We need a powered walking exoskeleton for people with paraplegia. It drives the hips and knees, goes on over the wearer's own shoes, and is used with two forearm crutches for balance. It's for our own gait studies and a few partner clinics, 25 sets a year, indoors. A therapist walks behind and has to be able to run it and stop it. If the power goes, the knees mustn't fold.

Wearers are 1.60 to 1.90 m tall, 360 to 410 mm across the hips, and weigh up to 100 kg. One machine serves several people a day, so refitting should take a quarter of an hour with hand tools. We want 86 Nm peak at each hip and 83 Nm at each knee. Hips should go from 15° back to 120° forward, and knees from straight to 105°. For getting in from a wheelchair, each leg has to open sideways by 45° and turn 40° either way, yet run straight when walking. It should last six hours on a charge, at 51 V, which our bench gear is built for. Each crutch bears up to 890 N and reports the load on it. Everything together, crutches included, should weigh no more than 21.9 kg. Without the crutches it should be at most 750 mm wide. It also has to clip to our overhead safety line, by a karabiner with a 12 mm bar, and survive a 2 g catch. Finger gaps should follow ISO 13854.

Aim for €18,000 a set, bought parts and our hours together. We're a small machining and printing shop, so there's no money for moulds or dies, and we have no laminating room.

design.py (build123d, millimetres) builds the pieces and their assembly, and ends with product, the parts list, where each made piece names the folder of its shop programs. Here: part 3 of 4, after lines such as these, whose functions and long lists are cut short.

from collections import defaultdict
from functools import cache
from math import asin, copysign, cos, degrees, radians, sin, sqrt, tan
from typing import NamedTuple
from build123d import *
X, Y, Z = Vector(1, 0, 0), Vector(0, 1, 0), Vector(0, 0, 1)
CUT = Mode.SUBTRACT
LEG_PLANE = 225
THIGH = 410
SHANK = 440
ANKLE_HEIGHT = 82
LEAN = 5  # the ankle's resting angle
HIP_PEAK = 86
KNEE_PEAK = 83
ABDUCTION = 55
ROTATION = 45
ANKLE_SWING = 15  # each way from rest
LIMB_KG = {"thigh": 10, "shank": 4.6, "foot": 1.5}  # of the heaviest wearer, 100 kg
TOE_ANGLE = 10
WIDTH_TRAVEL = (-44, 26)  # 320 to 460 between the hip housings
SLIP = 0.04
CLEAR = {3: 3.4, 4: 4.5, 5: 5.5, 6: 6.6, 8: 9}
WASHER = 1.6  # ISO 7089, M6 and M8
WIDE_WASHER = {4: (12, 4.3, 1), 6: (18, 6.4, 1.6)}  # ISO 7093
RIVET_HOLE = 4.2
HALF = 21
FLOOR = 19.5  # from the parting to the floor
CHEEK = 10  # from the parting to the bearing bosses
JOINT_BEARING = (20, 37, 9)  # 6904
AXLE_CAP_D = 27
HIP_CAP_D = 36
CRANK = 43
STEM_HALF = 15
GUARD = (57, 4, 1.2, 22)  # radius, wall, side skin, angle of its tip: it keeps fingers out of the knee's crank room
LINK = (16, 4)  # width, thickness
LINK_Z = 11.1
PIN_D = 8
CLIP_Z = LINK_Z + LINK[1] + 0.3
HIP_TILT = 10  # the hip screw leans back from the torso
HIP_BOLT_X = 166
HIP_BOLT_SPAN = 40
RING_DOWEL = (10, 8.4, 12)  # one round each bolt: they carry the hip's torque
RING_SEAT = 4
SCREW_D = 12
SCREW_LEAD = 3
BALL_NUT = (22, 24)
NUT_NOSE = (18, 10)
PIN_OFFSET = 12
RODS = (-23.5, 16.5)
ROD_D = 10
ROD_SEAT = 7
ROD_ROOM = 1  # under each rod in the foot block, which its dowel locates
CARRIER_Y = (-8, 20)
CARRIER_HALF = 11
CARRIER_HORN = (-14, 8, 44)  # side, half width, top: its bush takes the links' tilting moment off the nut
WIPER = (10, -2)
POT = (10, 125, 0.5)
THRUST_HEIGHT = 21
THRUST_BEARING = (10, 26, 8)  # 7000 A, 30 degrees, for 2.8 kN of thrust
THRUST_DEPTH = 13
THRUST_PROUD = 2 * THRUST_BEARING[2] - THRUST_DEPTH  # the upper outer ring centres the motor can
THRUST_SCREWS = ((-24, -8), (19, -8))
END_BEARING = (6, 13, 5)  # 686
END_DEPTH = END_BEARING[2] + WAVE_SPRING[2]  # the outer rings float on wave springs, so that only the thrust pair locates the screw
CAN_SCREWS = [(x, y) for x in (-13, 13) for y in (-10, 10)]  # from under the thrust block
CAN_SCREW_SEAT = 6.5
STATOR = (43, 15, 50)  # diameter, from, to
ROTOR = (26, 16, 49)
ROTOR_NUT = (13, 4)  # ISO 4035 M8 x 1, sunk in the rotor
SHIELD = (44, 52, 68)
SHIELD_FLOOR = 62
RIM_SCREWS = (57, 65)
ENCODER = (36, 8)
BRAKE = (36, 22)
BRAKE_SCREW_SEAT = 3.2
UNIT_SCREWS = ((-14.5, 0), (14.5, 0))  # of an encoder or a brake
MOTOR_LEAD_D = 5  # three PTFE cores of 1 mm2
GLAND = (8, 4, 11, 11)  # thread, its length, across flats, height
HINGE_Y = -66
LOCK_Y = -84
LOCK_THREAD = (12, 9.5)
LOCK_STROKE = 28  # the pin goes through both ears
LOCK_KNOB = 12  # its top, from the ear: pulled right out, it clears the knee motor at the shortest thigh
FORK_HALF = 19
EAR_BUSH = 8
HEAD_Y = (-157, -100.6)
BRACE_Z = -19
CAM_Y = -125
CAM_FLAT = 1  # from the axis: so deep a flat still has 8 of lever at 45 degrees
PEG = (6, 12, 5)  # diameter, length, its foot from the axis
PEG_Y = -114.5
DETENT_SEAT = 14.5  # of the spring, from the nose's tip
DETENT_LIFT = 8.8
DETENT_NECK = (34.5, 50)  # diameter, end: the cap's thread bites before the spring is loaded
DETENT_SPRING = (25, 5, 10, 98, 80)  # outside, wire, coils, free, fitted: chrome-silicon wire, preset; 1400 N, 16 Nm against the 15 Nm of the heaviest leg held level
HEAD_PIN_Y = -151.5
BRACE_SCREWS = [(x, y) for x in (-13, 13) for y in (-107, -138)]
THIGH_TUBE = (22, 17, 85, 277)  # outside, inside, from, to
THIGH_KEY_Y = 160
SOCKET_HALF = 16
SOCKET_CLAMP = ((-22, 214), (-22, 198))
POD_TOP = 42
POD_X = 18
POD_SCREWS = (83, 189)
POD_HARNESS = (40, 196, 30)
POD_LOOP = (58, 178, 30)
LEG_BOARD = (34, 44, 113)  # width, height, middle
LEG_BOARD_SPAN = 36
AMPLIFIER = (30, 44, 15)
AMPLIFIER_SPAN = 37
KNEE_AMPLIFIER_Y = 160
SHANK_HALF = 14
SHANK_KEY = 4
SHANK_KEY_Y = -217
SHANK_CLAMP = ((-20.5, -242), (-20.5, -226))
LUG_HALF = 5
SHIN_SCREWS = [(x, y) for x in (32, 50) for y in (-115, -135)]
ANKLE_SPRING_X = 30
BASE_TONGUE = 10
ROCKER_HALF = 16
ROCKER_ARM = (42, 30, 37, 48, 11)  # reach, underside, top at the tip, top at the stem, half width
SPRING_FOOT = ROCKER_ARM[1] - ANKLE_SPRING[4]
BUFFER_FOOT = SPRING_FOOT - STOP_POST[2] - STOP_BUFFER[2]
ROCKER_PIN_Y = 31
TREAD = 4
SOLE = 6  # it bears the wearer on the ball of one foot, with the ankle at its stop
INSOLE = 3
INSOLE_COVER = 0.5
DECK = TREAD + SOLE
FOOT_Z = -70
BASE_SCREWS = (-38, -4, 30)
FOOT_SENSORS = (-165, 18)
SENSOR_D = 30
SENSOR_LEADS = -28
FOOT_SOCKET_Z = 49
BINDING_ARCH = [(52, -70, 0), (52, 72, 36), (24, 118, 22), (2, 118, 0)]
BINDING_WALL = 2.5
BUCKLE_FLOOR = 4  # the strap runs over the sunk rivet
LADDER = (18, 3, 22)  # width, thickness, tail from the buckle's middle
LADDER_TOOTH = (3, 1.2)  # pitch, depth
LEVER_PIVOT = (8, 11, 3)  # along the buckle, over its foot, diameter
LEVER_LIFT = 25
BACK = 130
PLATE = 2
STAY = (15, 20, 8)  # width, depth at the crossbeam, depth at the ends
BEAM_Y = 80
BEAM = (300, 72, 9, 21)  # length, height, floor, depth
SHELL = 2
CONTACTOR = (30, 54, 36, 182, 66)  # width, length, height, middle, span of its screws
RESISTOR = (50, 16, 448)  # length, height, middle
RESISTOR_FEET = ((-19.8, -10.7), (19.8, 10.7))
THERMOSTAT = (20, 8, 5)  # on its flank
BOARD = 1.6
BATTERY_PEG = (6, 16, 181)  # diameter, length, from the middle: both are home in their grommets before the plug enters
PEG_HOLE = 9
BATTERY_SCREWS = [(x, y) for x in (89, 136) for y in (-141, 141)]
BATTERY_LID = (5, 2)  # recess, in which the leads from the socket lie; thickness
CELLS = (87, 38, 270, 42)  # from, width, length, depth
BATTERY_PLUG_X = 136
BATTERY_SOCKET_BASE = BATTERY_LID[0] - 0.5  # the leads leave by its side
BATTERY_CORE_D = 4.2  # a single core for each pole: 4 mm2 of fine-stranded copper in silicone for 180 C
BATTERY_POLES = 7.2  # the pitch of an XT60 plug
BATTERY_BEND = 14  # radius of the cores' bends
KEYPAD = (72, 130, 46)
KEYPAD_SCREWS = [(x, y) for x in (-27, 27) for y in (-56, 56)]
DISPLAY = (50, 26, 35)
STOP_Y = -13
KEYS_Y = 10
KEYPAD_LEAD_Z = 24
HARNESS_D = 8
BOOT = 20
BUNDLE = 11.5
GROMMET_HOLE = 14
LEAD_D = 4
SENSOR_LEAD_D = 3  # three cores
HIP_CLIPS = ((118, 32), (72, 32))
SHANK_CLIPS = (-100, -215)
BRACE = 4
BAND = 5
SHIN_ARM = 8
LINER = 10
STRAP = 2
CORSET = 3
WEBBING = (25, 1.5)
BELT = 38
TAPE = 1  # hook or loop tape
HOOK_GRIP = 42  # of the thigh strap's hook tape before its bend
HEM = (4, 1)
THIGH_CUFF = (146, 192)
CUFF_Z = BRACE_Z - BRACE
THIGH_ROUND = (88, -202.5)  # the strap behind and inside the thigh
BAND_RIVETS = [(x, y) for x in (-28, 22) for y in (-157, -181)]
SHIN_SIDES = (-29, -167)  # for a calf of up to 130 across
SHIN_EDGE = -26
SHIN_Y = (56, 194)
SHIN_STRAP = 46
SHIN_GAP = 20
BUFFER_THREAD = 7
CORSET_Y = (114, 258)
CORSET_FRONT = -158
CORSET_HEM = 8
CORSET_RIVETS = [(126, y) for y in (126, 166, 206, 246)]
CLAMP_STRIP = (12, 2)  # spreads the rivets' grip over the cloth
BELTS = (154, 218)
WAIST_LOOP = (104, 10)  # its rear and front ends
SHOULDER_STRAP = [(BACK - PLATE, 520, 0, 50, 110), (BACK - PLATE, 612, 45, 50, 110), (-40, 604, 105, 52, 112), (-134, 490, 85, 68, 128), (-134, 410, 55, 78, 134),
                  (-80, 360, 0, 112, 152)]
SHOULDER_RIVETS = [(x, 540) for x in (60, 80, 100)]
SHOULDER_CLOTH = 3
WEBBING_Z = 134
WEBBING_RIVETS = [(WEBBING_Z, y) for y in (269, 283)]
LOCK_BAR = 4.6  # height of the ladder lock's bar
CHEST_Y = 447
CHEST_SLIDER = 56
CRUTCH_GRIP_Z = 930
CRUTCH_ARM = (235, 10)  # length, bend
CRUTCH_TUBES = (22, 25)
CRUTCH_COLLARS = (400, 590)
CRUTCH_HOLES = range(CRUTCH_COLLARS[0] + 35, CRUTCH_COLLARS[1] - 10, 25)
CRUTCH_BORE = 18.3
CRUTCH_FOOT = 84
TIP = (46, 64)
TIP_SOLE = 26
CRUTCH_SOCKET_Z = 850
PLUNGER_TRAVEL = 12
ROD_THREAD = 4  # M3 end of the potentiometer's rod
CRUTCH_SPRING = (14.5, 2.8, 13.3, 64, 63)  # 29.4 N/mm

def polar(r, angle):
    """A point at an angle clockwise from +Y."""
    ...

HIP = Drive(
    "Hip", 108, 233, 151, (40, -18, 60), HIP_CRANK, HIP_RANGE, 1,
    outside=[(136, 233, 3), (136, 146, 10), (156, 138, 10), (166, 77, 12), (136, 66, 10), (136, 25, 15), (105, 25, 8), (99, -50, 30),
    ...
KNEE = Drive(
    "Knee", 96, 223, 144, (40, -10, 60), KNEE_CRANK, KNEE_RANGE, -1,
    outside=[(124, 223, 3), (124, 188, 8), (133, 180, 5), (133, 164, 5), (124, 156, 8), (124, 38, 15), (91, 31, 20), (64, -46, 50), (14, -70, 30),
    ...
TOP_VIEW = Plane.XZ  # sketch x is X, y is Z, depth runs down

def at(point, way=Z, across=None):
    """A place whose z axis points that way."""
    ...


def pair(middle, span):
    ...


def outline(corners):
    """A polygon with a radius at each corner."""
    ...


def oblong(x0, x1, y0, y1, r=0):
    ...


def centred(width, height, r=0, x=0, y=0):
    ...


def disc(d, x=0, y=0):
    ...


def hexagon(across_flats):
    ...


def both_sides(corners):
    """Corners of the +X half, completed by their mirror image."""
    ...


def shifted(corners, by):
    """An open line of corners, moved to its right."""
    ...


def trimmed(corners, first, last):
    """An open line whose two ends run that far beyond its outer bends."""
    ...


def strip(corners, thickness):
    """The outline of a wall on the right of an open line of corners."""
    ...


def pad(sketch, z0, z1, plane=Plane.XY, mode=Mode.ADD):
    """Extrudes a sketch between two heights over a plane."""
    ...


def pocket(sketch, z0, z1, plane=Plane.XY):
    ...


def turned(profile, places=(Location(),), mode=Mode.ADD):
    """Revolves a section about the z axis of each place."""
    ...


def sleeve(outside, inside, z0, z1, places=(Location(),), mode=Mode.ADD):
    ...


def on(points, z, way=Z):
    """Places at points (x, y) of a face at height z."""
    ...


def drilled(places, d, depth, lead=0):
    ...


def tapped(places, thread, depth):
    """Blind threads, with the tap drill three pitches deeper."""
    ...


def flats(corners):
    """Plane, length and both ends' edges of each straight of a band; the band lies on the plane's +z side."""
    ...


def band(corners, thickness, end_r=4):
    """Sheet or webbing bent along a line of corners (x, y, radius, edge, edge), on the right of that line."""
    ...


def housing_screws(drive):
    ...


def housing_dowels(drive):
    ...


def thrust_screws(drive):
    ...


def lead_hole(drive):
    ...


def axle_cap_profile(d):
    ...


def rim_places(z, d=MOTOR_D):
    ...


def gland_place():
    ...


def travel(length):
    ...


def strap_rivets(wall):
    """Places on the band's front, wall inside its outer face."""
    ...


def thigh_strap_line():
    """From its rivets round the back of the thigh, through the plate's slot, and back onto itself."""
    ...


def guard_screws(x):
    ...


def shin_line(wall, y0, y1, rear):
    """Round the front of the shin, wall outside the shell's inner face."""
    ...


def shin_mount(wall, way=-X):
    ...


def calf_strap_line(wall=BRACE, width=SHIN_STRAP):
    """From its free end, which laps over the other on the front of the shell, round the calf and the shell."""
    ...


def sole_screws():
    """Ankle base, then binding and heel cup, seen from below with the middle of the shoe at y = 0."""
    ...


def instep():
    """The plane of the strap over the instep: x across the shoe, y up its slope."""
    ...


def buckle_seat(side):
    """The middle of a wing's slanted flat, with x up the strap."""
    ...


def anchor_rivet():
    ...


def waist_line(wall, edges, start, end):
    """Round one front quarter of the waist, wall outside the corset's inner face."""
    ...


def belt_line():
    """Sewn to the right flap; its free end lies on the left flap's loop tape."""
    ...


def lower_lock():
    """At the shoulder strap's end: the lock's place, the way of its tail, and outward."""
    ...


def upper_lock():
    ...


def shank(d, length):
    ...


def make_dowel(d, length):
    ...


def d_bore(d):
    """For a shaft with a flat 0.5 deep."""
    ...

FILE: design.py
def ball_screw(drive):
    """With machined ends: its long journal is the motor's shaft. z = 0 is the motor's foot."""
    foot, collar, thread = drive.foot - drive.top, -THRUST_DEPTH, THRUST_PROUD + 5
    end = SHIELD_FLOOR + ENCODER[1] + BRAKE[1] * (drive is KNEE) - 1
    with BuildPart() as screw:
        turned([(0, foot - END_BEARING[2]), (6, foot - END_BEARING[2], 0.4), (6, foot), (8, foot), (8, foot + 1), (SCREW_D, foot + 1, 0.8), (SCREW_D, collar - 3), (14, collar - 3),
                (14, collar), (10, collar), (10, thread, 0.4), (9, thread), (9, ROTOR[1]), (8, ROTOR[1]), (8, SHIELD[1], 0.3), (6, SHIELD[1]), (6, end, 0.4), (0, end)])
        pocket(oblong(3.5, 6, -5, 5), ROTOR[1], SHIELD[1])
        pocket(oblong(2.5, 6, -5, 5), SHIELD_FLOOR + 1, end)
    return screw.part


def make_hip_ball_screw():
    return ball_screw(HIP)


def make_knee_ball_screw():
    return ball_screw(KNEE)


def make_ball_nut():
    (d, length), (nose, reach), bore = BALL_NUT, NUT_NOSE, SCREW_D + 0.1
    with BuildPart() as nut:
        turned([(bore, -reach), (nose, -reach, 0.6), (nose, 0), (d, 0), (d, length, 1), (bore, length)])
    return nut.part


def make_lock_nut():
    with BuildPart() as nut:
        turned([(10, 0), (13.5, 0), (18, 1.2), (18, 4), (10, 4)])
        for x, y in ((9, 0), (0, 9), (-9, 0), (0, -9)):
            pocket(centred(3, 3, 0, x, y), 0, 4)
    return nut.part


def rod_length(drive):
    return drive.top - THRUST_HEIGHT - drive.foot + 2 * ROD_SEAT - ROD_ROOM


def make_hip_guide_rod():
    return make_dowel(ROD_D, rod_length(HIP))


def make_knee_guide_rod():
    return make_dowel(ROD_D, rod_length(KNEE))


def make_stator():
    d, z0, z1 = STATOR
    with BuildPart() as stator:
        turned([(ROTOR[0] + 1, z0, 1), (d - SLIP, z0, 0.5), (d - SLIP, z1, 1), (ROTOR[0] + 1, z1, 1)])
    return stator.part


def make_rotor():
    d, z0, z1 = ROTOR
    with BuildPart() as rotor:
        pad(disc(d), z0, z1)
        pocket(d_bore(8), z0, z1)
        pocket(disc(19), z1 - ROTOR_NUT[1], z1)
    return rotor.part


def shaft_unit(d, length):
    """The case of an encoder or a brake, which holds its disc captive."""
    turned([(11, 0), (d, 0, 0.5), (d, length, 0.5), (11, length), (11, 5.5), (24, 5.5), (24, 2.5), (11, 2.5)])
    drilled(on(UNIT_SCREWS, length), 3.2, length)


def shaft_disc(d):
    """Its hub slides onto the flat of the motor's shaft."""
    with BuildPart() as rotor:
        pad(disc(10), 1, 7)
        pad(disc(d), *pair(4, 2.6))
        pocket(d_bore(6), 1, 7)
    return rotor.part


def make_encoder():
    with BuildPart() as case:
        shaft_unit(*ENCODER)
    return case.part


def make_encoder_disc():
    return shaft_disc(20)


def make_brake():
    """The encoder is screwed to its back, a quarter turn on."""
    with BuildPart() as case:
        shaft_unit(*BRAKE)
        drilled(on(UNIT_SCREWS, BRAKE[1]), 5.8, BRAKE_SCREW_SEAT)
        tapped(on([(y, x) for x, y in UNIT_SCREWS], BRAKE[1]), 3, 7)
    return case.part


def make_brake_disc():
    return shaft_disc(23)


def make_motor_gland():
    thread, reach, across, height = GLAND
    with BuildPart() as gland:
        turned([(0, -reach), (thread, -reach, 0.5), (thread, 0), (across - 1, 0), (across - 1, height, 1.5), (0, height)])
        for z in (0, 4):
            pad(hexagon(across), z, z + 3)
        pocket(disc(MOTOR_LEAD_D), -reach, height)
    return gland.part


def make_potentiometer():
    with BuildPart() as foil:
        pad(centred(*POT[:2]), 0, POT[2])
    return foil.part


def make_wiper():
    tip = FLOOR - POT[2] - CARRIER_HALF  # its sprung tip stands pushed in against the foil
    with BuildPart() as wiper:
        turned([*shank(3, 4), (3, 0), (6, 0), (6, tip - 2), (3, tip - 2), (3, tip, 1), (0, tip)])
    return wiper.part


def make_lock_body():
    thread, reach = LOCK_THREAD
    with BuildPart() as body:
        pad(hexagon(14), 0, 4)
        pad(disc(thread), -reach, 0)
        pocket(disc(PIN_D), -reach, 4)
    return body.part


def make_lock_pin():
    d, tip = PIN_D - SLIP, -LOCK_THREAD[1] - LOCK_STROKE
    with BuildPart() as pin:
        turned([(0, tip), (d, tip, 1.5), (d, 4), (10, 4), (10, 7), (18, 9), (18, LOCK_KNOB, 1), (0, LOCK_KNOB)])
    return pin.part

def make_amplifier():
    width, height, depth = AMPLIFIER
    with BuildPart() as amplifier:
        pad(centred(width, height, 2), 0, 3)
        pad(centred(width, AMPLIFIER_SPAN - 7, 1), 3, depth)
        drilled(on([(0, y) for y in pair(0, AMPLIFIER_SPAN)], 3), 3.2, 3)
    return amplifier.part


def make_contactor():
    width, length, height, _, span = CONTACTOR
    with BuildPart() as contactor:
        pad(centred(width, span + 10, 5), 0, 3)
        pad(centred(width, length, 3), 3, height)
        drilled(on([(0, y) for y in pair(0, span)], 3), CLEAR[4], 3)
    return contactor.part


def make_brake_resistor():
    length, height, _ = RESISTOR
    with BuildPart() as resistor:
        pad(centred(length, 14), 0, height)
        pad(centred(THERMOSTAT[0], THERMOSTAT[2], 1, y=-9), 3, 3 + THERMOSTAT[1])
        for x, y in RESISTOR_FEET:
            pad(centred(10, 9, 1, x, y), 0, 3)
        for y in (-4, 0, 4):
            pocket(centred(length, 1.6, y=y), height - 2, height)
        drilled(on(RESISTOR_FEET, 3), 3.2, 3)
    return resistor.part


def make_spacer(d, length):
    with BuildPart() as spacer:
        sleeve(d, 3.2, 0, length)
    return spacer.part


def grommet(hole, bore, wall):
    with BuildPart() as ring:
        turned([(bore, 1.5, 0.5), (hole + 3, 1.5, 0.6), (hole + 3, 0), (hole, 0), (hole, -wall), (hole + 1, -wall), (hole, -wall - 1.5), (bore, -wall - 1.5)])
    return ring.part


def make_bundle_grommet():
    return grommet(GROMMET_HOLE, BUNDLE, SHELL)


def make_harness_grommet():
    """With a tapered bend relief."""
    ring = grommet(GROMMET_HOLE, HARNESS_D, SHELL)
    with BuildPart() as boot:
        add(ring)
        turned([(HARNESS_D, 0), (GROMMET_HOLE, 0), (HARNESS_D + 2, BOOT), (HARNESS_D, BOOT)])
    return boot.part


def make_keypad_grommet():
    return grommet(7, LEAD_D, SHELL)


def make_lead_grommet():
    return grommet(7, SENSOR_LEAD_D, HALF - FLOOR)


def make_peg_grommet():
    return grommet(PEG_HOLE, BATTERY_PEG[0] - 0.4, PLATE)


def make_grease_plug():
    ring = make_lead_grommet()
    with BuildPart() as plug:
        add(ring)
        pad(disc(6), 0, 1.5)
    return plug.part


def make_cable_tie():
    """Drawn tight round a bundle of leads, behind its grommet."""
    with BuildPart() as tie:
        sleeve(BUNDLE + 2.4, BUNDLE, -2.5, 0)
    return tie.part


def cable_clip(d):
    with BuildPart() as clip:
        pad(centred(10, d + 4, 1), 0, 1.5)
        sleeve(d + 3.5, 0, -3, 3, [at((0, 0, d / 2 + 2), X)])
        sleeve(d + 1, 0, -3, 3, [at((0, 0, d / 2 + 2), X)], CUT)
    return clip.part


def make_harness_clip():
    return cable_clip(HARNESS_D)


def make_lead_clip():
    return cable_clip(LEAD_D)


def make_shin_buffer():
    """Lets the shell tilt to the shin."""
    with BuildPart() as buffer:
        turned([(0, 0), (25, 0, 0.5), (25, SHIN_GAP, 0.5), (0, SHIN_GAP)])
        drilled([at((0, 0, 0), -Z), at((0, 0, SHIN_GAP))], 6, BUFFER_THREAD + 1)
    return buffer.part


def make_foot_sensor():
    with BuildPart() as sensor:
        turned([(0, 0), (SENSOR_D, 0), (SENSOR_D, INSOLE, 1), (0, INSOLE)])
    return sensor.part


def make_foot_socket():
    with BuildPart() as socket:
        pad(centred(16, 10, 1), 0, 8)
        pad(disc(8), 8, 16)
    return socket.part


def lever_pivot(half):
    x, z, _ = LEVER_PIVOT
    return [at((x, half, z), Y)]


def make_ratchet_buckle():
    gap = LADDER[0] / 2 + 0.5
    with BuildPart() as buckle:
        pad(outline([(-14, 0, 0), (14, 0, 0), (14, 15, 4), (2, 15, 4), (-14, 8, 2)]), -12, 12, TOP_VIEW)
        pocket(oblong(-15, 15, -gap, gap), BUCKLE_FLOOR, 15)
        drilled(on([(0, 0)], BUCKLE_FLOOR), RIVET_HOLE, BUCKLE_FLOOR)
        drilled(on([(0, 0)], BUCKLE_FLOOR), 7.4, BUCKLE_FLOOR - 1.5)
        drilled(lever_pivot(12), LEVER_PIVOT[2] + 0.1, 24)
    return buckle.part


def make_ratchet_lever():
    """A pull on the strap draws its pawl deeper into the tooth; lifting its tail lets go."""
    back, half, (pitch, depth) = BUCKLE_FLOOR + LADDER[1], LADDER[0] / 2 + 0.3, LADDER_TOOTH
    pawl = [(0, back + 1, 0), (0, back - depth + 0.1, 0), (pitch, back + 0.1, 0), (pitch + 1, back + 1, 0)]
    with BuildPart() as lever:
        pad(outline([(11, back + 1, 2.8), (11, 14.5, 3), (-14, 16, 25), (-38, 7, 1), (-37, 4, 1), (-18, back + 3, 20), *pawl]), -half, half, TOP_VIEW)
        sleeve(LEVER_PIVOT[2], 0, -12, 12, lever_pivot(0))
    return lever.part


def make_ladder_strap():
    """In the instep's plane: from its free tail, through the buckle and over the top, to its rivet on the other wing."""
    (width, thickness, tail), (pitch, depth), over = LADDER, LADDER_TOOTH, shifted(BINDING_ARCH, BINDING_WALL)
    plane, length, *_ = flats([(*corner, 0, 0) for corner in over])[1]
    spot = lambda along, up: (*tuple(plane.origin + plane.x_dir * (length / 2 + along) + plane.z_dir * up)[:2], 0)
    (x, y, r), rivet, end, back = over[2], spot(0, 0), spot(-9, 0), BUCKLE_FLOOR + thickness
    with BuildPart() as strap:
        pad(strip([spot(-tail, BUCKLE_FLOOR), (x + BUCKLE_FLOOR / plane.z_dir.X, y, r), (-x, y, r), (-end[0], end[1], 0)], thickness), -width / 2, width / 2)
        for tooth in range(-6 * pitch, 4 * pitch, pitch):
            pocket(outline([spot(tooth, back - depth), spot(tooth + pitch - 0.3, back), spot(tooth, back + 1)]), -width / 2, width / 2)
        for tooth in range(-3 * pitch, 5 * pitch, pitch):
            pocket(outline([(tooth, y + thickness - depth, 0), (tooth, y + thickness + 1, 0), (tooth - pitch + 0.3, y + thickness, 0)]), -width / 2, width / 2)
        drilled([at((-rivet[0], rivet[1], 0), Vector(plane.z_dir.X, -plane.z_dir.Y), Z)], RIVET_HOLE, thickness)
    return strap.part


def make_cell_block():
    x, width, length, depth = CELLS
    with BuildPart() as cells:
        pad(oblong(x, x + width, 0, depth, 9), -length / 2, length / 2, TOP_VIEW)
    return cells.part


def make_battery_plug():
    with BuildPart() as plug:
        pad(centred(14, 24, 2), 0, 14)
        pocket(centred(8.2, 16.2, 1), 0, 8)
    return plug.part


def make_battery_socket():
    with BuildPart() as socket:
        pad(centred(14, 30, 2), 0, BATTERY_SOCKET_BASE)
        pad(centred(8, 16, 1), BATTERY_SOCKET_BASE, BATTERY_SOCKET_BASE + 10)
    return socket.part


def make_main_switch():
    with BuildPart() as switch:
        pad(centred(7.8, 4.8), -17.1, -11)
        pad(centred(19, 12.7), -11, 0)
        pad(centred(21, 15), 0, 2)
        pad(outline([(-8.3, 2, 0), (8.3, 2, 0), (8.3, 5.1, 0), (-8.3, 3, 0)]), -5, 5, TOP_VIEW)
        pad(outline(both_sides([(9.4, -7, 0), (10.1, -SHELL, 0)])), -2, 2, TOP_VIEW)
    return switch.part


def make_stop_button():
    with BuildPart() as button:
        turned([(0, -28), (15, -28), (15, -10), (16, -10), (16, 0), (20, 0), (20, 6), (13, 6), (13, 11), (25, 11, 1), (25, 21, 4), (0, 21)])
    return button.part


def make_button_nut():
    with BuildPart() as nut:
        pad(hexagon(19), 0, 4)
        pocket(disc(16), 0, 4)
    return nut.part


def make_display():
    with BuildPart() as display:
        pad(centred(DISPLAY[0] + 6, DISPLAY[1] + 6, 1), -8, 0)
    return display.part


def make_keys():
    with BuildPart() as foil:
        pad(centred(56, 16, 3), 0, 0.8)
        turned([(0, 0), (10, 0), (10, 1.6, 0.6), (0, 1.6)], on([(x, 0) for x in (-19.5, -6.5, 6.5, 19.5)], 0))
    return foil.part


def make_chest_buckle():
    with BuildPart() as socket:
        pad(oblong(-12, 30, -13, 13, 4), 0, 7)
        pocket(oblong(-12, 16, -11, 11), 1.2, 5.8)
        pocket(centred(3, 21, 1, 24), 0, 7)
        for side in (1, -1):
            pocket(centred(14, 10, 2, 3, side * 14), 0, 7)
    return socket.part


def make_buckle_tongue():
    """Its two barbs stand in the socket's side windows."""
    with BuildPart() as tongue:
        pad(oblong(-30, -12, -13, 13, 4), 0, 7)
        pocket(centred(3, 21, 1, -24), 0, 7)
        for side in (1, -1):
            pad(outline([(x, side * y, 0) for x, y in ((-13, 8), (10, 8), (10, 10), (-4, 13), (-4, 10.5), (-13, 10.5))]), 1.4, 5.6)
    return tongue.part


def tape(line):
    with BuildPart() as run:
        band(line, TAPE, 0)
    return run.part


def make_waist_loop_tape():
    """Along the whole left flap: waists of 780 to 1060."""
    return tape(waist_line(CORSET, pair(0, BELT), *WAIST_LOOP))


def make_waist_hook_tape():
    return tape(trimmed(shifted(belt_line(), -TAPE)[:3], 1, 1))


def make_thigh_loop_tape():
    """From beside the rivets to beyond the slot: thighs of 470 to 630."""
    return tape(trimmed(shifted(thigh_strap_line(), WEBBING[1])[:8], 4, 10))


def make_thigh_hook_tape():
    return tape(trimmed(shifted(thigh_strap_line(), WEBBING[1])[-3:], HOOK_GRIP, 1))


def make_calf_loop_tape():
    """Right round the shell: calves of 340 to 500."""
    return tape(shin_line(BRACE + STRAP, 0, BELT, SHIN_EDGE))


def make_calf_hook_tape():
    return tape(trimmed(calf_strap_line(BRACE - TAPE, BELT)[:3], 1, 4))


def make_ladder_lock():
    """A tab to sew on, the bar that the webbing turns round, and the lip that pinches its tail."""
    width, t = WEBBING
    with BuildPart() as lock:
        pad(oblong(-12, 0, *pair(0, width + 7), 3), 0, 2)
        for y in pair(0, width + 4):
            pad(outline([(-8, 0, 0), (26, 0, 1), (26, 6, 2), (4, 8, 6), (-8, 2, 0)]), *pair(y, 3), TOP_VIEW)
        pad(oblong(3 + t, 8.5, t, t + LOCK_BAR, t), *pair(0, width + 2), TOP_VIEW)
        pad(oblong(17, 25, 2 * t + 0.2, 5.5, 1), *pair(0, width + 2), TOP_VIEW)
    return lock.part


def make_strap_slider():
    """Three bars across the chest strap."""
    t = WEBBING[1]
    with BuildPart() as slider:
        pad(centred(18, 26, 3), 0, t + 2.5)
        pocket(centred(20, 20.4), 0, t)
        for x in pair(0, 7.5):
            pocket(centred(4, 20.4, x=x), 0, t + 2.5)
    return slider.part


def make_pull_ring():
    with BuildPart() as ring:
        pad(outline([(0, -22, 3), (30, -22, 21), (30, 22, 21), (0, 22, 3)]), 0, 4)
        pocket(outline([(4, -18, 1), (26, -18, 17), (26, 18, 17), (4, 18, 1)]), 0, 4)
    return ring.part


def forearm():
    """The crutch's upper part, bent back at the grip."""
    return Pos(0, 0, CRUTCH_GRIP_Z) * Rot(0, CRUTCH_ARM[1], 0)


def make_crutch_leg():
    with BuildPart() as leg:
        sleeve(CRUTCH_TUBES[0], CRUTCH_BORE, CRUTCH_FOOT, CRUTCH_COLLARS[1])
        turned([(0, -1), (6.5, -1), (6.5, 4, 1.2), (0, 4)], [at((CRUTCH_TUBES[0] / 2, 0, CRUTCH_HOLES[-1]), X)])  # spring button
    return leg.part


def make_crutch_shaft():
    (bore, d), (length, bend) = CRUTCH_TUBES, CRUTCH_ARM
    end = polar(length, bend)
    with BuildPart() as shaft:
        with BuildLine(Plane.XZ):
            FilletPolyline((0, CRUTCH_COLLARS[0]), (0, CRUTCH_GRIP_Z), (end.X, CRUTCH_GRIP_Z + end.Y), radius=80)
        with BuildSketch(Plane.XY.offset(CRUTCH_COLLARS[0])):
            Circle(d / 2)
            Circle(bore / 2, mode=CUT)
        sweep()
        for z in CRUTCH_COLLARS:
            turned([(d - 1, z), (d + 5, z, 1.5), (d + 5, z + 16, 1.5), (d - 1, z + 16)])
        drilled([at((d / 2, 0, z), X) for z in CRUTCH_HOLES], 7, 3)
        drilled([forearm() * at((d / 2, 0, z), X) for z in range(80, length - 40, 25)], 7, 3)
        drilled([at((d / 2, 0, CRUTCH_SOCKET_Z), X)], 8, 3)
    return shaft.part


def make_crutch_grip():
    z = CRUTCH_GRIP_Z - 28
    with BuildPart() as grip:
        turned([(0, 0), (26, 0), (26, 26), (33, 45), (35, 85), (31, 118), (38, 124), (38, 134, 4), (0, 134)], [at((0, 0, z), Vector(-1, 0, -0.1), Y)])
        turned([(0, z - 22), (34, z - 22, 3), (34, z + 20, 3), (0, z + 20)])
        pocket(disc(CRUTCH_TUBES[1]), z - 22, z + 20)
    return grip.part


def make_crutch_cuff():
    top, centre = CRUTCH_ARM[0], -60
    with BuildPart() as cuff:
        turned([(88, top - 28), (95, top - 28, 1), (95, top + 16, 1), (88, top + 16)], on([(centre, 0)], 0))
        pocket(centred(30, 26, x=centre - 45), top - 28, top + 16)
        turned([(CRUTCH_TUBES[1], top - 36), (31, top - 36, 1), (31, top + 12, 4), (0, top + 12), (0, top), (CRUTCH_TUBES[1], top)])
    return cuff.part


def make_crutch_tip():
    d, height = TIP
    with BuildPart() as tip:
        turned([(0, 0), (d, 0, 4), (d, 16), (d - 4, 18), (d - 3, 26), (29, height, 2), (18.5, height), (18.5, TIP_SOLE), (0, TIP_SOLE)])
    return tip.part


def make_load_pot():
    with BuildPart() as pot:
        turned([(3.1, 0), (9.5, 0), (9.5, 34), (0, 34), (0, 28), (3.1, 28)])
    return pot.part


def make_load_pot_rod():
    return make_dowel(3, ROD_THREAD + CRUTCH_SPRING[4] + 30 - PLUNGER_TRAVEL)


def make_crutch_socket():
    with BuildPart() as socket:
        turned([(0, -3), (8, -3), (8, 0), (11, 0), (11, 5, 0.5), (6, 5), (6, 1), (0, 1)])
    return socket.part


# ---------------------------------------------------------------- putting it together

SIDE_VIEW = Plane.XZ.location  # X back, Y up, Z to the wearer's left
TORSO = SIDE_VIEW * Pos(0, ANKLE_HEIGHT) * Rot(0, 0, LEAN) * Pos(0, THIGH + SHANK)
PACK = TORSO * at((BACK, 0, 0), X, -Z)
SIDES = {"left": 1, "right": -1}
HERE = Location()

places, bodies = defaultdict(list), {"torso": []}
joins, joints, stops, loops, couples, followers, springs, cables, drives, tools = ([] for _ in range(10))


class Bench:
    """A sub-assembly: the frame that its pieces are placed in, their body, and the order in which they go on."""

    def __init__(self, name, frame, body, steps=None):
        self.name, self.frame, self.body, self.steps = name, frame, body, [] if steps is None else steps

    def seen(self, frame=HERE, body=None):
        """The same bench from another frame, or for another body."""
        return Bench(self.name, self.frame * frame, body or self.body, self.steps)

    def aside(self, name, frame=HERE, body=None):
        return Bench(f"{self.name} {name}", self.frame * frame, body or self.body)

    def point(self, *p):
        return [round(v, 4) for v in (self.frame * Pos(Vector(*p))).position]

    def way(self, direction):
        return [round(v, 6) for v in (self.frame * Pos(Vector(direction).normalized())).position - self.frame.position]

    def step(self, names, way, travel):
        self.steps.append({"put": names, "in_place": way} if isinstance(way, str) else {"put": names, "from": self.way(way), "travel": travel})

    def copy(self, piece, place=HERE, body=None, **held):
        places[piece].append(self.frame * place)
        name = f"{piece}-{len(places[piece])}"
        bodies.setdefault(body or self.body, []).append(name)
        joins.extend([name, other, kind] for kind, other in held.items())
        return name

    def put(self, piece, place=HERE, way=Z, travel=80, body=None, **held):
        name = self.copy(piece, place, body, **held)
        self.step([name], way, travel)
        return name

    def fasten(self, piece, spots, travel=70, **held):
        """Each copy comes along its own z axis."""
        return [self.put(piece, spot, spot.z_axis.direction, travel, **held) for spot in spots]

    def bearing(self, piece, place, way, outer, inner, travel=60):
        rings = [self.copy(f"{piece} outer", place, outer), self.copy(f"{piece} inner", place, inner)]
        self.step(rings, way, travel)
        return rings

    def take(self, other, way, travel):
        self.steps.append({"group": other.name, "steps": other.steps})
        self.step([f"@{other.name}"], way, travel)

    def joint(self, name, kind, base, moves, point, axis, limits=None, **more):
        joints.append({"name": name, "type": kind, "on": base, "moves": moves, "at": self.point(point), "axis": self.way(axis), **({"range": limits} if limits else {}), **more})

    def route(self, *points, body=None):
        """Points of a cable: (x, y, z), or (x, y, z, direction)."""
        return [[body or self.body, self.point(*p[:3]), self.way(p[3]) if len(p) > 3 else None] for p in points]


def stop(joint, limits, *between):
    stops.extend({"joint": joint, "at": limit, "between": list(between)} for limit in limits)


def cable(d, *runs):
    through = [point for run in runs for point in run]
    for before, point, after in zip([through[0], *through], through, [*through[1:], through[-1]]):
        come, go = (Vector(b[1]) - Vector(a[1]) for a, b in ((before, point), (point, after)))
        point[2] = point[2] or list(sum((v.normalized() for v in (come, go) if v.length), Vector()).normalized())
    cables.append({"d": d, "finish": "black rubber", "through": through})


def cable_bend(start, way, inward, angle=90):
    """Points of a cable that leaves start that way and turns about the centre start + inward."""
    ahead = way * inward.length
    return [(*(Vector(start) + inward * (1 - cos(a)) + ahead * sin(a)), ahead * cos(a) + inward * sin(a)) for a in map(radians, range(0, angle + 1, 15))]


def motor(bench, drive, screw, spins):
    """Builds the frameless motor, the knee's brake and the encoder round the screw's long journal. Only the stator is bonded, and it comes off with its can."""
    bench.put("Shim", Pos(Z=THRUST_PROUD), travel=110)
    wound = bench.aside("can")
    can = wound.put("Motor can")
    stator = wound.put("Stator", glue=can)
    wound.fasten("Motor gland", [gland_place()])
    bench.take(wound, Z, 110)
    bench.fasten("Cap screw M3x20", on(CAN_SCREWS, CAN_SCREW_SEAT - THRUST_HEIGHT, -Z), 25)
    rotor = bench.put("Rotor", travel=100, body=spins)
    bench.put("Rotor nut", Pos(Z=ROTOR[2] - ROTOR_NUT[1]), body=spins)
    _, inner = bench.bearing("End bearing", Pos(Z=SHIELD[1]), Z, bench.body, spins)
    joins.append([inner, screw, "press"])
    bench.put("Wave spring", Pos(Z=SHIELD[1] + END_BEARING[2]))
    bench.put("End shield", travel=60)
    bench.fasten("Button screw M3x8", rim_places(RIM_SCREWS[0]))
    seat, turn = bench.seen(Pos(Z=SHIELD_FLOOR)), HERE
    if drive is KNEE:
        seat.step([seat.copy("Brake"), seat.copy("Brake disc", body=spins)], Z, 50)
        seat.fasten("Cap screw M3x25", on(UNIT_SCREWS, BRAKE[1] - BRAKE_SCREW_SEAT))
        seat, turn = seat.seen(Pos(Z=BRAKE[1])), Rot(0, 0, 90)
    seat.step([seat.copy("Encoder", turn), seat.copy("Encoder disc", body=spins)], Z, 50)
    seat.seen(turn).fasten("Button screw M3x14", on(UNIT_SCREWS, ENCODER[1]))
    bench.put("Motor cap")
    bench.fasten("Button screw M3x5", rim_places(RIM_SCREWS[1]))
    return stator, rotor


def motor_frame(drive):
    """The knee motor's leads face the thigh tube, the hip motor's face backward."""
    return at((drive.screw_x, drive.top, 0), Y, X if drive is KNEE else -X)


def cartridge(bench, drive, name):
    """Ball screw, carrier, guide rods, bearing blocks and motor."""
    spins, slides = f"{name} screw", f"{name} nut"
    upright = lambda y, x=0: at((drive.screw_x + x, y, 0), Y)
    pin_y = drive.pin_y()
    screw = bench.copy(f"{drive.name} ball screw", motor_frame(drive), spins)
    nut = bench.copy("Ball nut", upright(pin_y + CARRIER_Y[1]), slides)
    bench.step([screw, nut], Z, 40)
    head = bench.aside("thrust pair", upright(drive.top))
    block = head.put("Thrust block")
    head.fasten("Thrust pin", [at((x, 0, z), Y) for x, z in THRUST_SCREWS], press=block)
    for z in (-THRUST_DEPTH, THRUST_BEARING[2] - THRUST_DEPTH):
        outer, inner = head.bearing("Thrust bearing", Pos(Z=z), Z, bench.body, spins)
        joins.extend([[outer, block, "press"], [inner, screw, "press"]])
    bench.take(head, Y, 130)
    bench.put("Lock nut", upright(drive.top + THRUST_PROUD), Y, 110, spins)
    windings = motor(bench.seen(motor_frame(drive)), drive, screw, spins)
    slider = bench.aside("slider", upright(pin_y), slides)
    carrier = slider.put("Nut carrier")
    for x, top in zip(RODS, (CARRIER_HORN[2], CARRIER_Y[1])):
        slider.fasten("Bush 10x12", [at((x, 0, CARRIER_Y[0] + 12), -Z), at((x, 0, top - 12))], press=carrier)
    bench.take(slider, -Y, 190)
    for x in RODS:
        bench.put(f"{drive.name} guide rod", upright(drive.foot - ROD_SEAT + ROD_ROOM, x), -Y, 200, press=block)
    _, inner = bench.bearing("End bearing", upright(drive.foot - END_BEARING[2]), -Y, bench.body, spins)
    joins.append([inner, screw, "press"])
    bench.put("Wave spring", upright(drive.foot - END_DEPTH), -Y)
    bench.put("Foot block", Pos(drive.screw_x, drive.foot), -Y, 40)
    stroke = [round(drive.pin_y(angle) - pin_y, 2) for angle in reversed(drive.limits)]
    bench.joint(slides, "slide", bench.body, slides, (drive.screw_x, pin_y + CARRIER_Y[1] / 2, 0), Y, stroke)
    bench.joint(spins, "hinge", bench.body, spins, (drive.screw_x, drive.top - 8, 0), Y)
    couples.append({"follows": spins, "drive": slides, "ratio": -360 / SCREW_LEAD, "between": [screw, nut], "unit": True})
    return windings


def drive_unit(bench, drive, name, crank, crank_copy, lead_side, peak, speed, socket=None):
    """A whole drive: cartridge, links and crank, laid into the housing and closed by the cover."""
    windings = cartridge(bench, drive, name)
    slides, swings = f"{name} nut", f"{name} links"
    upper, lower = Vector(drive.screw_x - PIN_OFFSET, drive.pin_y()), polar(CRANK, drive.crank_angle)
    bench.put("Wiper", at((drive.screw_x + WIPER[0], upper.Y + WIPER[1], lead_side * CARRIER_HALF), Z * lead_side), Z * lead_side, body=slides)
    axle = crank.put("Axle", press=crank_copy)
    outers = {}
    for side in (1, -1):
        outers[side], inner = crank.bearing("Joint bearing", at(Z * (side * CHEEK), Z * side), Z * side, bench.body, crank.body)
        joins.append([inner, axle, "press"])
    links = bench.seen(body=swings)
    links.put("Link pin", Pos(upper))
    for side in (-1, 1):
        bar = links.aside("near link" if side > 0 else "far link", at(lower + Z * (LINK_Z if side > 0 else -LINK_Z - LINK[1]), Z, upper - lower))
        eyes = bar.put(f"{drive.name} link")
        bar.fasten("Bush 8x4", on([(0, 0), (drive.link, 0)], 0), press=eyes)
        bench.take(bar, Z * side, 60)
        if side < 0:
            links.put("Link pin", Pos(lower))
            links.put("Link washer", at(lower - Z * (LINK_Z - WASHER), -Z))
            bench.take(crank, Z, 70)
            links.put("Link washer", at(lower + Z * (LINK_Z - WASHER)))
        for pin in (upper, lower):
            links.put("E clip", at(pin + Z * (side * (CLIP_Z + 0.02)), Z * side, -X), X, 60, snap=f"Link pin-{len(places['Link pin']) - (pin is upper)}")
    halves = {}
    for piece, side in (("housing", -drive.cover_side), ("cover", drive.cover_side)):
        half = bench.aside(piece)
        halves[piece] = half.put(f"{drive.name} {piece}")
        joins.append([outers[side], halves[piece], "press"])
        if piece == "housing":
            for (x, y), length in zip(housing_dowels(drive), (32 if drive is KNEE else 12, 32, 32)):
                half.put(f"Dowel 5x{length}", Pos(x, y, -length / 2), -Z * side, press=halves[piece])
        half.fasten("Lead grommet" if side == lead_side else "Grease plug", on([lead_hole(drive)], side * HALF, Z * side), snap=halves[piece])
        if side == lead_side:
            half.put("Potentiometer", at((drive.screw_x + WIPER[0], drive.foot + 1 + POT[1] / 2, side * FLOOR), -Z * side), -Z * side, glue=halves[piece])
        bench.take(half, Z * side, 60)
        if socket and piece == "housing":
            halves["socket"] = bench.put(socket, way=-Z * side)
    bench.fasten("Sunk screw M4x40", on(housing_screws(drive), drive.cover_side * HALF, Z * drive.cover_side))
    cap_d = HIP_CAP_D if drive is HIP else AXLE_CAP_D
    for side in (1, -1):
        bench.fasten("Sunk screw M4x12", on(thrust_screws(drive), side * HALF, Z * side))
        end = bench.seen(at(Z * (side * (CHEEK + JOINT_BEARING[2])), Z * side), crank.body)
        end.put(f"{drive.name} cap")
        end.put("Sunk screw M6x20", Pos(Z=axle_cap_profile(cap_d)[-2][1]))
    bench.joint(name, "hinge", bench.body, crank.body, (0, 0, 0), -Z, drive.limits)
    bench.joint(swings, "hinge", slides, swings, upper, Z)
    loops.append({"between": [swings, crank.body], "at": bench.point(lower), "axis": bench.way(Z)})
    stop(name, drive.limits, crank_copy, halves["housing"])
    # At 64 to 1 and 90%, the motor's 0.5 and 1.5 Nm give 29 and 86 Nm: over the knee's whole range, and from -6 to 122 degrees at the hip.
    # The amplifier limits the peak. The speed is that without load, for the moment of a swing.
    # The knee's brake holds 96 Nm at both ends of the range and 141 Nm between.
    drives.append({"joint": name, "by": list(windings), "rated": 29, "peak": peak, "speed": round(degrees(speed)), "brake": drive is KNEE})
    return halves.get("socket")


def hip_unit(bench, side):
    """The hip drive on its width slide, with the abduction hinge's bushes in its crank."""
    s = SIDES[side]
    crank = bench.aside("crank", body=f"{side} hip link")
    fork = crank.put("Hip crank")
    crank.fasten(f"Bush 8x{EAR_BUSH}", [at((way * (FORK_HALF - EAR_BUSH), HINGE_Y, 0), X * way) for way in (1, -1)], press=fork)
    drive_unit(bench.seen(Rot(0, 0, -HIP_TILT)), HIP, f"{side} hip", crank, fork, -s, HIP_PEAK, 14.9)
    bolts = [(HIP_BOLT_X, y) for y in pair(BEAM_Y, HIP_BOLT_SPAN)]
    bench.fasten("Ring dowel", on(bolts, -s * (HALF + RING_SEAT - 0.3 - RING_DOWEL[2]), -Z * s))
    slide = bench.put("Hip slide", at((BACK + BEAM[2], BEAM_Y, -s * HALF), X, Z * s), -Z * s, 40)
    bench.fasten("Button screw M8x55", on(bolts, s * HALF, Z * s))
    for x, y in HIP_CLIPS:
        bench.put("Harness clip", at((x, y, s * HALF), Z * s), Z * s, glue=f"Hip {'cover' if s > 0 else 'housing'}-{len(places['Hip cover'])}")
    return slide


def rotation_joint(bench, side):
    """Thigh head with its tube, the knuckle that turns in it, and the centring detent."""
    s, knuckle_body, detent = SIDES[side], f"{side} knuckle", f"{side} detent"
    head = bench.put(f"{side.title()} thigh head")
    bench.put("Spindle bush", at((0, HEAD_Y[1], 0), Y), Y, press=head)
    stem = bench.aside("tube")
    tube = stem.put("Thigh tube", at((0, -THIGH, 0), Y, -X))
    stem.put("Bush 16x12", at((0, THIGH_TUBE[3] - THIGH - 12, 0), Y), Y, press=tube)
    bench.take(stem, -Y, 50)
    joins.append([tube, head, "glue"])
    bench.put("Spring pin 5x32", Pos(0, HEAD_PIN_Y, -16), Z * s, press=head)
    knuckle = bench.put(f"{side.title()} knuckle", way=Y, body=knuckle_body)
    peg = bench.put("Hard pin 6x12", at((-PEG[2], PEG_Y, 0), -X), -X, body=knuckle_body, press=knuckle)
    along = bench.seen(at((0, CAM_Y, 0), X, Z))
    plunger = along.put("Detent plunger", Pos(Z=CAM_FLAT), body=detent)
    seat = CAM_FLAT + DETENT_SEAT
    spring = along.put("Detent spring", Pos(Z=seat))
    along.put("Detent cap", Pos(Z=DETENT_NECK[1]))
    springs.append({"copy": spring, "from": [detent, along.point(0, 0, seat)], "to": [bench.body, along.point(0, 0, seat + DETENT_SPRING[4])]})
    bench.joint(f"{side} rotation", "hinge", knuckle_body, bench.body, (0, CAM_Y, 0), Y * s, (-ROTATION, ROTATION))
    along.joint(detent, "slide", bench.body, detent, (0, 0, seat), Z, (0, DETENT_LIFT))
    followers.append({"joint": detent, "between": [plunger, knuckle], "toward": -1})
    stop(f"{side} rotation", (-ROTATION, ROTATION), peg, head)
    return knuckle, tube


def cuff(s, middle):
    """The frame of a band round the leg, that far below a joint. The right leg takes the left one's pieces upside down."""
    return at((0, (s - 1) * middle, 0), -Y * s, X)


def hook_and_loop(bench, girth, place, under, over):
    """A long run of loop tape, and 80 or more of hook tape under the free end that lies on it."""
    bench.put(f"{girth} loop tape", place, "wound", sew=under)
    bench.put(f"{girth} hook tape", place, "wound", sew=over)


def washered_rivets(bench, spots, grip):
    """Rivets through webbing, each with a wide washer under its head."""
    thickness = WIDE_WASHER[4][2]
    bench.fasten("Wide washer M4", spots, 20)
    bench.fasten(f"Rivet 4x{grip + thickness:g}", [spot * Pos(Z=thickness) for spot in spots])


def thigh_brace(bench, s):
    middle, (rear, inner) = sum(THIGH_CUFF) / 2, THIGH_ROUND
    ring = bench.seen(cuff(s, middle))
    plate = bench.put("Brace plate", Pos(Z=s * (BRACE_Z - BRACE / 2)))
    front = ring.put("Thigh band", way=-Y)
    bench.fasten(f"Rivet 4x{BRACE + BAND}", on(BAND_RIVETS, s * BRACE_Z, Z * s))
    tools.append({"on": front, "at": bench.point(0, -THIGH_CUFF[1], s * sum(SHIN_SIDES) / 2), "payload_kg": LIMB_KG["thigh"]})
    strap = ring.put("Thigh strap", way="threaded")
    washered_rivets(ring, strap_rivets(-WEBBING[1]), BAND + WEBBING[1])
    hook_and_loop(ring, "Thigh", HERE, strap, strap)
    ring.put("Thigh pad", way=Vector(1, -0.5, 0), travel=30, glue=front)
    bench.put("Brace pad", Pos(Z=s * (CUFF_Z - LINER / 2)), -Z * s, 30, glue=plate)


def outlets(bench, cover, harness_hole, bundle_hole):
    """The harness is gripped by its grommet; a pull on the bundle of leads is taken by a cable tie."""
    bench.fasten("Harness grommet", [harness_hole], snap=cover)
    bench.fasten("Bundle grommet", [bundle_hole], snap=cover)
    bench.put("Cable tie", bundle_hole * Pos(Z=-SHELL - 1.5), "tied")


def thigh_pod(bench, side):
    """The knee's amplifier and the leg's sensor board, under their cover on the outside of the thigh."""
    out = -SIDES[side]
    face = lambda ys, z: on([(POD_X, y) for y in ys], out * z, Z * out)
    upright = lambda y, z: at((POD_X, y, out * z), Z * out, X * out)
    bench.put("Amplifier", upright(KNEE_AMPLIFIER_Y, SOCKET_HALF), Z * out)
    bench.fasten("Button screw M3x8", face(pair(KNEE_AMPLIFIER_Y, AMPLIFIER_SPAN), SOCKET_HALF + 3))
    posts = pair(LEG_BOARD[2], LEG_BOARD_SPAN)
    bench.fasten("Spacer 6x3", face(posts, SOCKET_HALF))
    bench.put("Leg board", upright(LEG_BOARD[2], SOCKET_HALF + 3), Z * out)
    bench.fasten("Cap screw M3x10", face(posts, SOCKET_HALF + 3 + BOARD))
    cover = bench.aside("pod")
    pod = cover.put(f"{side.title()} thigh pod")
    outlets(cover, pod, *(at((x, y, out * z), way) for (x, y, z), way in ((POD_HARNESS, Y), (POD_LOOP, X))))
    bench.take(cover, Z * out, 50)
    bench.fasten("Pod screw", face(POD_SCREWS, POD_TOP - 3))


def clamp(bench, spots, out):
    """Two screws and nuts across a clamp's slit."""
    bench.fasten("Button screw M5x18", on(spots, out * LUG_HALF, Z * out))
    bench.fasten("Clamp nut", [at((x, y, -out * LUG_HALF), -Z * out, Y) for x, y in spots], 30)


def shin_brace(bench):
    shell = bench.put("Shin shell")
    bench.put("Shin buffer", shin_mount(BRACE), -X)
    bench.put("Wide washer M6", shin_mount(0, X), X)
    bench.put("Button screw M6x12", shin_mount(-WIDE_WASHER[6][2], X), X)
    tools.append({"on": shell, "at": bench.point(0, sum(SHIN_SIDES) / 2, SHIN_Y[1]), "payload_kg": LIMB_KG["shank"]})
    bench.put("Shin pad", way=X, travel=100, glue=shell)
    for z in (SHIN_Y[0] + 2, SHIN_Y[1] - 2 - SHIN_STRAP):
        strap = bench.put("Calf strap", Pos(Z=z), "wound", glue=shell)  # fast to the shell; its free end opens on the front of the shell
        hook_and_loop(bench, "Calf", Pos(Z=z + HEM[0]), strap, strap)
        for edge in (z, z + SHIN_STRAP - HEM[0]):
            bench.put("Strap hem", Pos(Z=edge), "wound", sew=strap)


def shoe(bench, side):
    """Foot plate with its sensors, binding and heel cup; the middle of the shoe is at z = 0."""
    s = SIDES[side]
    flat = lambda y: at((0, y, 0), -Y * s, X)
    plate = bench.put("Foot plate", flat(TREAD + SOLE / 2))
    bench.put("Tread", flat(TREAD / 2), -Y, glue=plate)
    insole = bench.put("Insole", flat(DECK + INSOLE / 2), Y, glue=plate)
    bench.fasten("Foot sensor", [at((x, DECK, 0), Y) for x in FOOT_SENSORS], glue=plate)
    bench.put("Insole cover", flat(DECK + INSOLE + INSOLE_COVER / 2), Y, glue=insole)
    bench.put("Foot socket", at((SENSOR_LEADS, DECK, s * FOOT_SOCKET_Z), Y), Y, glue=plate)
    bench.put("Heel cup", way=Y)
    wings = {1: "Left binding wing", -1: "Right binding wing"}
    outer = bench.aside("outer wing")
    wing = outer.put(wings[s])
    arch = instep().location * Rot(0, 90 - 90 * s, 0)
    outer.seen(arch).put("Anchor strap", way=X, glue=wing)
    outer.seen(arch).fasten("Rivet 4x4", anchor_rivet())
    seat = outer.seen(buckle_seat(s))
    ratchet = f"{side} ratchet"
    buckle, lever = seat.copy("Ratchet buckle"), seat.copy("Ratchet lever", body=ratchet)
    seat.step([buckle, lever], Z, 40)
    seat.put("Rivet 4x4", Pos(Z=1.5), -Z)
    seat.joint(ratchet, "hinge", bench.body, ratchet, lever_pivot(0)[0].position, Y, (0, LEVER_LIFT), holds_by=[buckle, lever])
    bench.take(outer, Y, 60)
    bench.put(wings[-s], way=-Z * s)
    bench.put("Ladder strap", arch, "threaded")
    bench.fasten("Rivet 4x5.5", [buckle_seat(-s) * Pos(Z=LADDER[1])])
    bench.put("Instep pad", instep().location, -instep().y_dir, 30, glue=wing)
    bench.fasten("Sole screw", [at((x, TREAD, z), -Y) for x, z in sole_screws()[1]])
    toe, heel = FOOT_SENSORS
    y = DECK + 1.2
    for x, way in ((toe + SENSOR_D / 2, 1), (heel - SENSOR_D / 2, -1)):
        lane = SENSOR_LEADS - way * 2
        cable(2, bench.route((x, y, 0), (lane - way * 12, y, 0, X * way), (lane, y, s * 12, Z * s), (lane, y, s * (FOOT_SOCKET_Z - 5))))
    return plate

def ankle(bench, side):
    """Foot, sprung ankle and shank tube, in the frame of the ankle at rest."""
    s, lower = SIDES[side], f"{side} lower shank"
    sole = bench.seen(Rot(0, 0, -LEAN) * Pos(0, -ANKLE_HEIGHT, s * FOOT_Z))
    plate = shoe(sole, side)
    block = bench.aside("base")
    base = block.put("Ankle base")
    block.put("Bush 12x20", Pos(Z=-BASE_TONGUE), press=base)
    bench.take(block, Y, 130)
    sole.fasten("Button screw M5x16", [at((x, TREAD, -s * FOOT_Z), -Y) for x in BASE_SCREWS])
    posts = []
    for x in pair(0, 2 * ANKLE_SPRING_X):
        bench.put("Ankle buffer", at((x, BUFFER_FOOT, 0), Y), Y)
        posts.append(bench.put("Ankle stop", at((x, 0, 0), Y), Y))
        spring = bench.put("Ankle spring", at((x, SPRING_FOOT, 0), Y), Y)
        springs.append({"copy": spring, "from": [bench.body, bench.point(x, SPRING_FOOT, 0)], "to": [lower, bench.point(x, ROCKER_ARM[1], 0)]})
    top = bench.aside("rocker", body=lower)
    rocker = top.put("Ankle rocker")
    tube = top.put("Shank tube", at((0, 0, 0), Y, Z * s), Y, glue=rocker)  # slot inboard, scale outboard: on the neutral axis of the ankle's moment
    top.put("Spring pin 5x32", Pos(0, ROCKER_PIN_Y, -ROCKER_HALF), press=rocker)
    bench.take(top, Y, 70)
    bench.put("Hard pin 12x32", Pos(Z=-ROCKER_HALF), Z, body=lower, press=rocker)
    bench.joint(f"{side} ankle", "hinge", lower, bench.body, (0, 0, 0), -Z, (-ANKLE_SWING, ANKLE_SWING))
    for limit, post in zip((ANKLE_SWING, -ANKLE_SWING), posts):
        stop(f"{side} ankle", [limit], post, rocker)
    tools.append({"on": plate, "at": sole.point(-70, DECK, 0), "payload_kg": LIMB_KG["foot"]})
    return tube


def leg(side):
    """One leg, from its width slide to its foot."""
    s = SIDES[side]
    hip = Bench(f"{side} leg", TORSO * Pos(Z=s * LEG_PLANE), f"{side} hip unit")
    slide = hip_unit(hip, side)
    thigh = hip.aside("thigh", body=f"{side} upper thigh")
    knuckle, thigh_tube = rotation_joint(thigh, side)
    knee = hip.aside("knee", Pos(0, -THIGH) * Rot(0, 180, 0), f"{side} thigh")
    crank = knee.aside("crank", body=f"{side} shank")
    link_copy = crank.put("Shank link")
    crank.put("Knee guard")
    crank.fasten("Cap screw M3x10", guard_screws(STEM_HALF + GUARD[1]))
    socket = drive_unit(knee, KNEE, f"{side} knee", crank, link_copy, -s, KNEE_PEAK, 15.6, f"{side.title()} thigh socket")
    thigh_pod(knee, side)
    shank_bench = knee.seen(body=crank.body)
    foot = hip.aside("ankle", Pos(0, -THIGH - SHANK), f"{side} foot")
    shank_tube = ankle(foot, side)
    knee.take(foot, -Y, 110)
    shank_key, = shank_bench.fasten(f"Button screw M{SHANK_KEY}x6", on([(0, SHANK_KEY_Y)], s * SHANK_HALF, Z * s))
    clamp(shank_bench, SHANK_CLAMP, -s)
    shank_bench.fasten("Lead clip", [at((0, y, -s * SHANK_HALF), -Z * s, Y) for y in SHANK_CLIPS], glue=link_copy)
    shin = hip.aside("shin brace", Pos(0, -THIGH) * cuff(s, sum(SHIN_Y) / 2), crank.body)
    arm = Bench(knee.name, shin.frame, crank.body, knee.steps)
    arm.put("Shin arm", way=-Y)
    shank_bench.fasten("Button screw M5x18", on(SHIN_SCREWS, s * (LUG_HALF + SHIN_ARM), Z * s))
    shin_brace(shin)
    arm.take(shin, -Y, 120)
    arm.put("Button screw M6x14", shin_mount(BRACE + SHIN_GAP + SHIN_ARM), -X)
    thigh.take(knee, -Y, 260)
    socket_bench = Bench(thigh.name, knee.frame, knee.body, thigh.steps)
    thigh_key, = socket_bench.fasten("Button screw M5x8", [at((-SOCKET_HALF, THIGH_KEY_Y, 0), -X)])
    clamp(socket_bench, SOCKET_CLAMP, -s)
    brace = thigh.aside("brace")
    thigh_brace(brace, s)
    thigh.take(brace, -Z * s, 160)
    thigh.fasten("Button screw M4x10", on(BRACE_SCREWS, s * (BRACE_Z - BRACE), -Z * s))
    fork, lock = hip.seen(body=f"{side} hip link"), f"{side} lock"
    crank_copy = f"Hip crank-{len(places['Hip crank'])}"
    ear = at((-FORK_HALF, LOCK_Y, 0), -X)
    lock_body, lock_pin = fork.copy("Lock body", ear), fork.copy("Lock pin", ear, lock)
    fork.step([lock_body, lock_pin], -X, 2 * LOCK_STROKE)
    hip.take(thigh, -Y, 80)
    hip.steps[-1]["aside"] = {lock_pin: [LOCK_STROKE * v for v in hip.way(-X)]}  # drawn back while the tongue enters
    fork.put("Hard pin 8x36", at((-18, HINGE_Y, 0), X), -X, body=f"{side} knuckle", press=knuckle)
    hip.joint(f"{side} width", "slide", "torso", hip.body, (BACK + BEAM[2], BEAM_Y, -s * 100), Z * s, WIDTH_TRAVEL, holds_by=[slide, "Crossbeam-1"])
    hip.joint(lock, "slide", fork.body, lock, ear.position, -X, (0, LOCK_STROKE), holds_by=[lock_body, lock_pin])
    hip.joint(f"{side} abduction", "hinge", fork.body, f"{side} knuckle", (0, HINGE_Y, 0), -X * s, (0, ABDUCTION), after={lock: LOCK_STROKE}, holds_by=[lock_pin, knuckle])
    hip.joint(f"{side} thigh length", "slide", thigh.body, knee.body, (0, THIGH_KEY_Y - THIGH, 0), -Y, travel(THIGH), holds_by=[socket, thigh_tube])
    knee.joint(f"{side} shank length", "turn-slide", crank.body, f"{side} lower shank", (0, SHANK_KEY_Y, 0), -Y,
               {"slide": travel(SHANK), "turn": (-TOE_ANGLE, TOE_ANGLE)}, holds_by=[link_copy, shank_tube])
    stop(f"{side} abduction", (0, ABDUCTION), knuckle, crank_copy)
    stop(f"{side} thigh length", travel(THIGH), thigh_key, thigh_tube)
    stop(f"{side} shank length.slide", travel(SHANK), shank_key, shank_tube)
    leg_cables(side, hip, knee, foot)
    return hip, slide


def battery(bench):
    """A cased pack that plugs onto the back plate."""
    recess, lid = BATTERY_LID
    floor = bench.put("Battery lid", Pos(Z=recess))
    bench.put("Cell block", Pos(Z=recess + lid), glue=floor)
    bench.put("Battery plug", Pos(BATTERY_PLUG_X, 0, recess + lid), glue=floor)
    bench.put("Battery case", travel=90)
    bench.fasten("Tapping screw", on(BATTERY_SCREWS, recess, -Z))
    gap = BATTERY_PLUG_X - CELLS[0] - CELLS[1]
    for pole in pair(0, BATTERY_POLES):  # plus and minus, from the plug to the cells
        to_cells = Vector(-gap, copysign(sqrt(BATTERY_BEND ** 2 - gap ** 2), pole))
        cable(BATTERY_CORE_D, bench.route(*cable_bend((BATTERY_PLUG_X, pole, recess + lid + 14), Z, to_cells)))


def keypad(bench):
    thick = KEYPAD[2]
    shell = bench.put("Keypad shell")
    bench.put("Display", Pos(0, DISPLAY[2], thick - SHELL), -Z, glue=shell)
    bench.put("Keys", Pos(0, KEYS_Y, thick), glue=shell)
    bench.put("Stop button", Pos(0, STOP_Y, thick))
    bench.put("Button nut", Pos(0, STOP_Y, thick - SHELL - 4), -Z)
    bench.fasten("Keypad grommet", [at((0, KEYPAD[1] / 2, KEYPAD_LEAD_Z), Y)], snap=shell)
    bench.put("Keypad back", way=-Z)
    bench.fasten("Tapping screw", on(KEYPAD_SCREWS, 3, -Z))


def harness(pack, plate):
    """Pads, corset and shoulder straps on the front of the back plate."""
    body, front = Bench(pack.name, TORSO, pack.body, pack.steps), pack.seen(at((0, 0, -PLATE), -Z, -X))
    waist, straps, flaps, bar = sum(CORSET_Y) / 2, {}, {}, CLAMP_STRIP[1]
    for side, s in SIDES.items():
        rivets = lambda spots, cloth: on([(s * x, y) for x, y in spots], cloth)
        wrap = at((0, (1 + s) * waist, 0), -Y * s, X)
        flaps[s] = body.put("Corset flap", wrap, -X, 320)
        for edge in (CORSET_Y[0], CORSET_Y[1] - CORSET_HEM):
            body.put("Corset hem", wrap * Pos(Z=edge), "wound", sew=flaps[s])
        front.put("Corset strip", rivets(CORSET_RIVETS, CORSET)[0] * Rot(0, 0, 90))
        front.fasten(f"Rivet 4x{PLATE + CORSET + bar}", rivets(CORSET_RIVETS, CORSET + bar))
        straps[s] = body.put(f"{side.title()} shoulder strap", way=-X)
        front.put("Shoulder strip", rivets(SHOULDER_RIVETS, SHOULDER_CLOTH)[0] * Rot(0, 0, 90 - 90 * s))
        grip, (x, y) = PLATE + SHOULDER_CLOTH + bar, SHOULDER_RIVETS[1]
        front.fasten(f"Rivet 4x{grip}", rivets(SHOULDER_RIVETS[::2], SHOULDER_CLOTH + bar))
        for piece, (mouth, along, out), z in (("Lifter webbing", upper_lock(), s * x), ("Side webbing", lower_lock(), s * WEBBING_Z)):
            body.fasten("Ladder lock", [at(mouth + Z * z, out, along)], 30, sew=straps[s])
            body.put(piece, Pos(Z=z), "threaded")
        washered_rivets(pack, on([(-s * x, y)], WEBBING[1]), grip + WEBBING[1])
        washered_rivets(front, rivets(WEBBING_RIVETS, WEBBING[1]), PLATE + WEBBING[1])
        body.put(f"{side.title()} shoulder pad", way=Z * s, travel=150, glue=straps[s])
    foam = front.put("Back pad", Pos(Z=STAY[1]), glue=front.put("Spine pad", glue=plate))
    front.put("Pad cover", Pos(Z=STAY[1]), glue=foam)
    chest = body.seen(at((SHOULDER_STRAP[3][0], CHEST_Y, 0), -X, Z))
    halves = [chest.put("Chest strap", Rot(0, 0, 90 - 90 * s), sew=straps[s]) for s in SIDES.values()]
    for s, half in zip(SIDES.values(), halves):
        chest.put("Strap slider", Pos(X=s * CHEST_SLIDER), sew=half)  # the strap runs straight under it
    chest.step([chest.copy(piece, Pos(Z=WEBBING[1]), sew=half) for piece, half in zip(("Chest buckle", "Buckle tongue"), halves)], Z, 40)
    body.put("Corset front", at((CORSET_FRONT, waist, 0), X, -Z), X, sew=flaps[1])
    for y in BELTS:
        cinch = body.put("Corset belt", at((0, y, 0), -Y), -X, 260, sew=flaps[-1])
        hook_and_loop(body, "Waist", at((0, y, 0), -Y), flaps[1], cinch)
        body.put("Pull ring", at((CORSET_FRONT - CORSET - 2 * TAPE - WEBBING[1], y, 10), Z, -X), -X, sew=cinch)
